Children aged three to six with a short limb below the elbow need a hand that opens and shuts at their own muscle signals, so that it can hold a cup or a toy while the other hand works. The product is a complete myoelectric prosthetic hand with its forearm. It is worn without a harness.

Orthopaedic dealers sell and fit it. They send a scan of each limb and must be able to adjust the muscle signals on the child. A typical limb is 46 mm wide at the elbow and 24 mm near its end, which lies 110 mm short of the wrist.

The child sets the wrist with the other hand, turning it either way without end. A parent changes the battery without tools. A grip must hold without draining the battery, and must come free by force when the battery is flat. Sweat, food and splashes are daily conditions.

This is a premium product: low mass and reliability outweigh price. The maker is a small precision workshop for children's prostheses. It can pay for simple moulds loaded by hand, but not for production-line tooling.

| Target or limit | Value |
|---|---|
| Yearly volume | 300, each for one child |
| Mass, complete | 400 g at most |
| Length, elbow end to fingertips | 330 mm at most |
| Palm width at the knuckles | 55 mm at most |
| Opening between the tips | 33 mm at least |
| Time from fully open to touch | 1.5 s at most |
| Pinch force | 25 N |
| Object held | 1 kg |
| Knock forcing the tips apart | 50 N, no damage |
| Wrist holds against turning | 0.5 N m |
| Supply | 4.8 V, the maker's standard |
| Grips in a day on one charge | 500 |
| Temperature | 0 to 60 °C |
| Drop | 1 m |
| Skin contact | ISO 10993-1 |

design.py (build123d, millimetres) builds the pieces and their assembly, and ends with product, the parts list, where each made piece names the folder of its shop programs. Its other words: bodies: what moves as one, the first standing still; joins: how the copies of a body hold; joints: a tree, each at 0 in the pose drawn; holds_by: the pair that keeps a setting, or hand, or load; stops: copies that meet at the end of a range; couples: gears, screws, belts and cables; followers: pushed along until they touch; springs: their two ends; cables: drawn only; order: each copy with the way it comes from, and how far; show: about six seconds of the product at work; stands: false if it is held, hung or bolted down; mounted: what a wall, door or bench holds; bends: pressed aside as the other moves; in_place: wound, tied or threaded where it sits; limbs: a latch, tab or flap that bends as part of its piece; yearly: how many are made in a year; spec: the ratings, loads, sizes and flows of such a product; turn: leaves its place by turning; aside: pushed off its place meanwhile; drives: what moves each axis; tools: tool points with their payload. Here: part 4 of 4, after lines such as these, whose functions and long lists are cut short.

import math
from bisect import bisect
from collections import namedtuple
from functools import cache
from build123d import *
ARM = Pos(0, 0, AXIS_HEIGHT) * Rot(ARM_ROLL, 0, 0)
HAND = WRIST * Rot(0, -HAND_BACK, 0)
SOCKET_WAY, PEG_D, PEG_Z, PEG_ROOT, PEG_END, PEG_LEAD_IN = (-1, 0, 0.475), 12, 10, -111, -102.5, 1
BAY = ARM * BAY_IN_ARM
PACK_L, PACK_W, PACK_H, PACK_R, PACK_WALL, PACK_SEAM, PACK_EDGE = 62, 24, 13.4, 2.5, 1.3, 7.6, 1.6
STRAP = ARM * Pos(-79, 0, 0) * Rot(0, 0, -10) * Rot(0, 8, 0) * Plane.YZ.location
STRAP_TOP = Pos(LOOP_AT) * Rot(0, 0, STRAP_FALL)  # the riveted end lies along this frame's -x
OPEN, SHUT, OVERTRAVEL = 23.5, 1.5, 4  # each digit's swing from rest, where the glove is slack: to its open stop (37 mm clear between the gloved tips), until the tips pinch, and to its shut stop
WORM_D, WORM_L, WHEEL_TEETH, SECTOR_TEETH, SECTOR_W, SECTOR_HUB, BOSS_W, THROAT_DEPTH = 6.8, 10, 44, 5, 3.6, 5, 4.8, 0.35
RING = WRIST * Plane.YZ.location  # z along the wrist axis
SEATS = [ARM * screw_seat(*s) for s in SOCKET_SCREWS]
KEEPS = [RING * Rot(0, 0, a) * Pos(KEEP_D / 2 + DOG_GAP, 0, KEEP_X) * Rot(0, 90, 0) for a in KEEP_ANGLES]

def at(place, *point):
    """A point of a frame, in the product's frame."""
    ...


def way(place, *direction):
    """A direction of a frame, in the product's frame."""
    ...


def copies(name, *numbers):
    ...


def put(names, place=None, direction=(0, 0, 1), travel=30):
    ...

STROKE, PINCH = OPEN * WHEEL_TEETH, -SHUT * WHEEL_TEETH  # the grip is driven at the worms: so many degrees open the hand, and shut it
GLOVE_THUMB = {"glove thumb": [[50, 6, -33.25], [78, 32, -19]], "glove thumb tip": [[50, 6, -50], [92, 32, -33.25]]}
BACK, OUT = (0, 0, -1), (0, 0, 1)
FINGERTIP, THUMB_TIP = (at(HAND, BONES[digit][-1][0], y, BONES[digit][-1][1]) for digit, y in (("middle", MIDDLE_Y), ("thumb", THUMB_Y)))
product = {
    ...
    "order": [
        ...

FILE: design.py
        put("Forearm shell-1"), put("Wrist ring-1", RING), put("Battery frame-1", BAY), put("@socket", ARM, SOCKET_WAY, 100), *[put(f"Socket screw-{n}", seat) for n, seat in enumerate(SEATS, 1)],
        put("@controller", RING), put(copies("Board screw", 1, 2), RING), put("@hand", RING),
        *[put(f"Wrist screw, thread lock-{n}", place) for n, place in enumerate(KEEPS, 1)],
        # The glove is warmed and pulled on
        {"put": ["Glove-1"], "in_place": "opened"},
        # Lever and retainer go in first and stay; the pack tilts in and out by itself while the lever stands open
        {"put": ["@pack and lever"], "turn": {"at": at(BAY, PACK_L / 2, 0, 8), "axis": way(BAY, 0, 1, 0), "angle": 10}, "path": [way(BAY, -0.7, 0, 0), way(BAY, 0, 0, 30)]}, put("@retainer", BAY),
        # Loop, rivet and tape are fixed to the strap on the bench, before it goes round the arm
        put("Strap loop-1", STRAP, (0, 1, 0)), {"put": ["Strap-1"], "in_place": "threaded"}, put("Strap rivet-1", STRAP * STRAP_TOP, (0, 1, 0)), put("Strap tape-1", STRAP),
        # The splash sleeve is stretched over the hand and rolled out over the bay
        {"put": ["Splash sleeve-1"], "in_place": "opened"}],
    "show": [{"move": {joint: to, **{name: to / WHEEL_TEETH for name in GLOVE_THUMB if joint == "grip"}}, "seconds": seconds} for joint, to, seconds in (("grip", STROKE, 1.2), ("grip", 0, 1.2), ("grip", PINCH, 0.7), ("wrist", 50, 0.8), ("wrist", 0, 0.8), ("grip", STROKE / 2, 0.7), ("grip", 0, 0.7))],
    "stands": False, "mounted": ["Socket-1"],  # it hangs on the wearer's elbow by the socket's brim
    "spec": {"grams": 368, "volts": 4.8, "use": "held", "celsius": [0, 60], "drop_mm": 1000,
             # A knock that forces the tips apart, at twice the pinch
             "loads": [{"on": "Middle finger-1", "newtons": 50, "way": way(HAND, *OUT), "at": FINGERTIP}, {"on": "Thumb-1", "newtons": 50, "way": way(HAND, *BACK), "at": THUMB_TIP}],
             # A pinch of 25 N on a lever of 53 mm, built in a short burst within the force motor's current limit
             "work": [{"drive": "grip", "by": "motor", "out": "fingers", "travel": OPEN, "newtons": 1325, "rated": 190}]}}
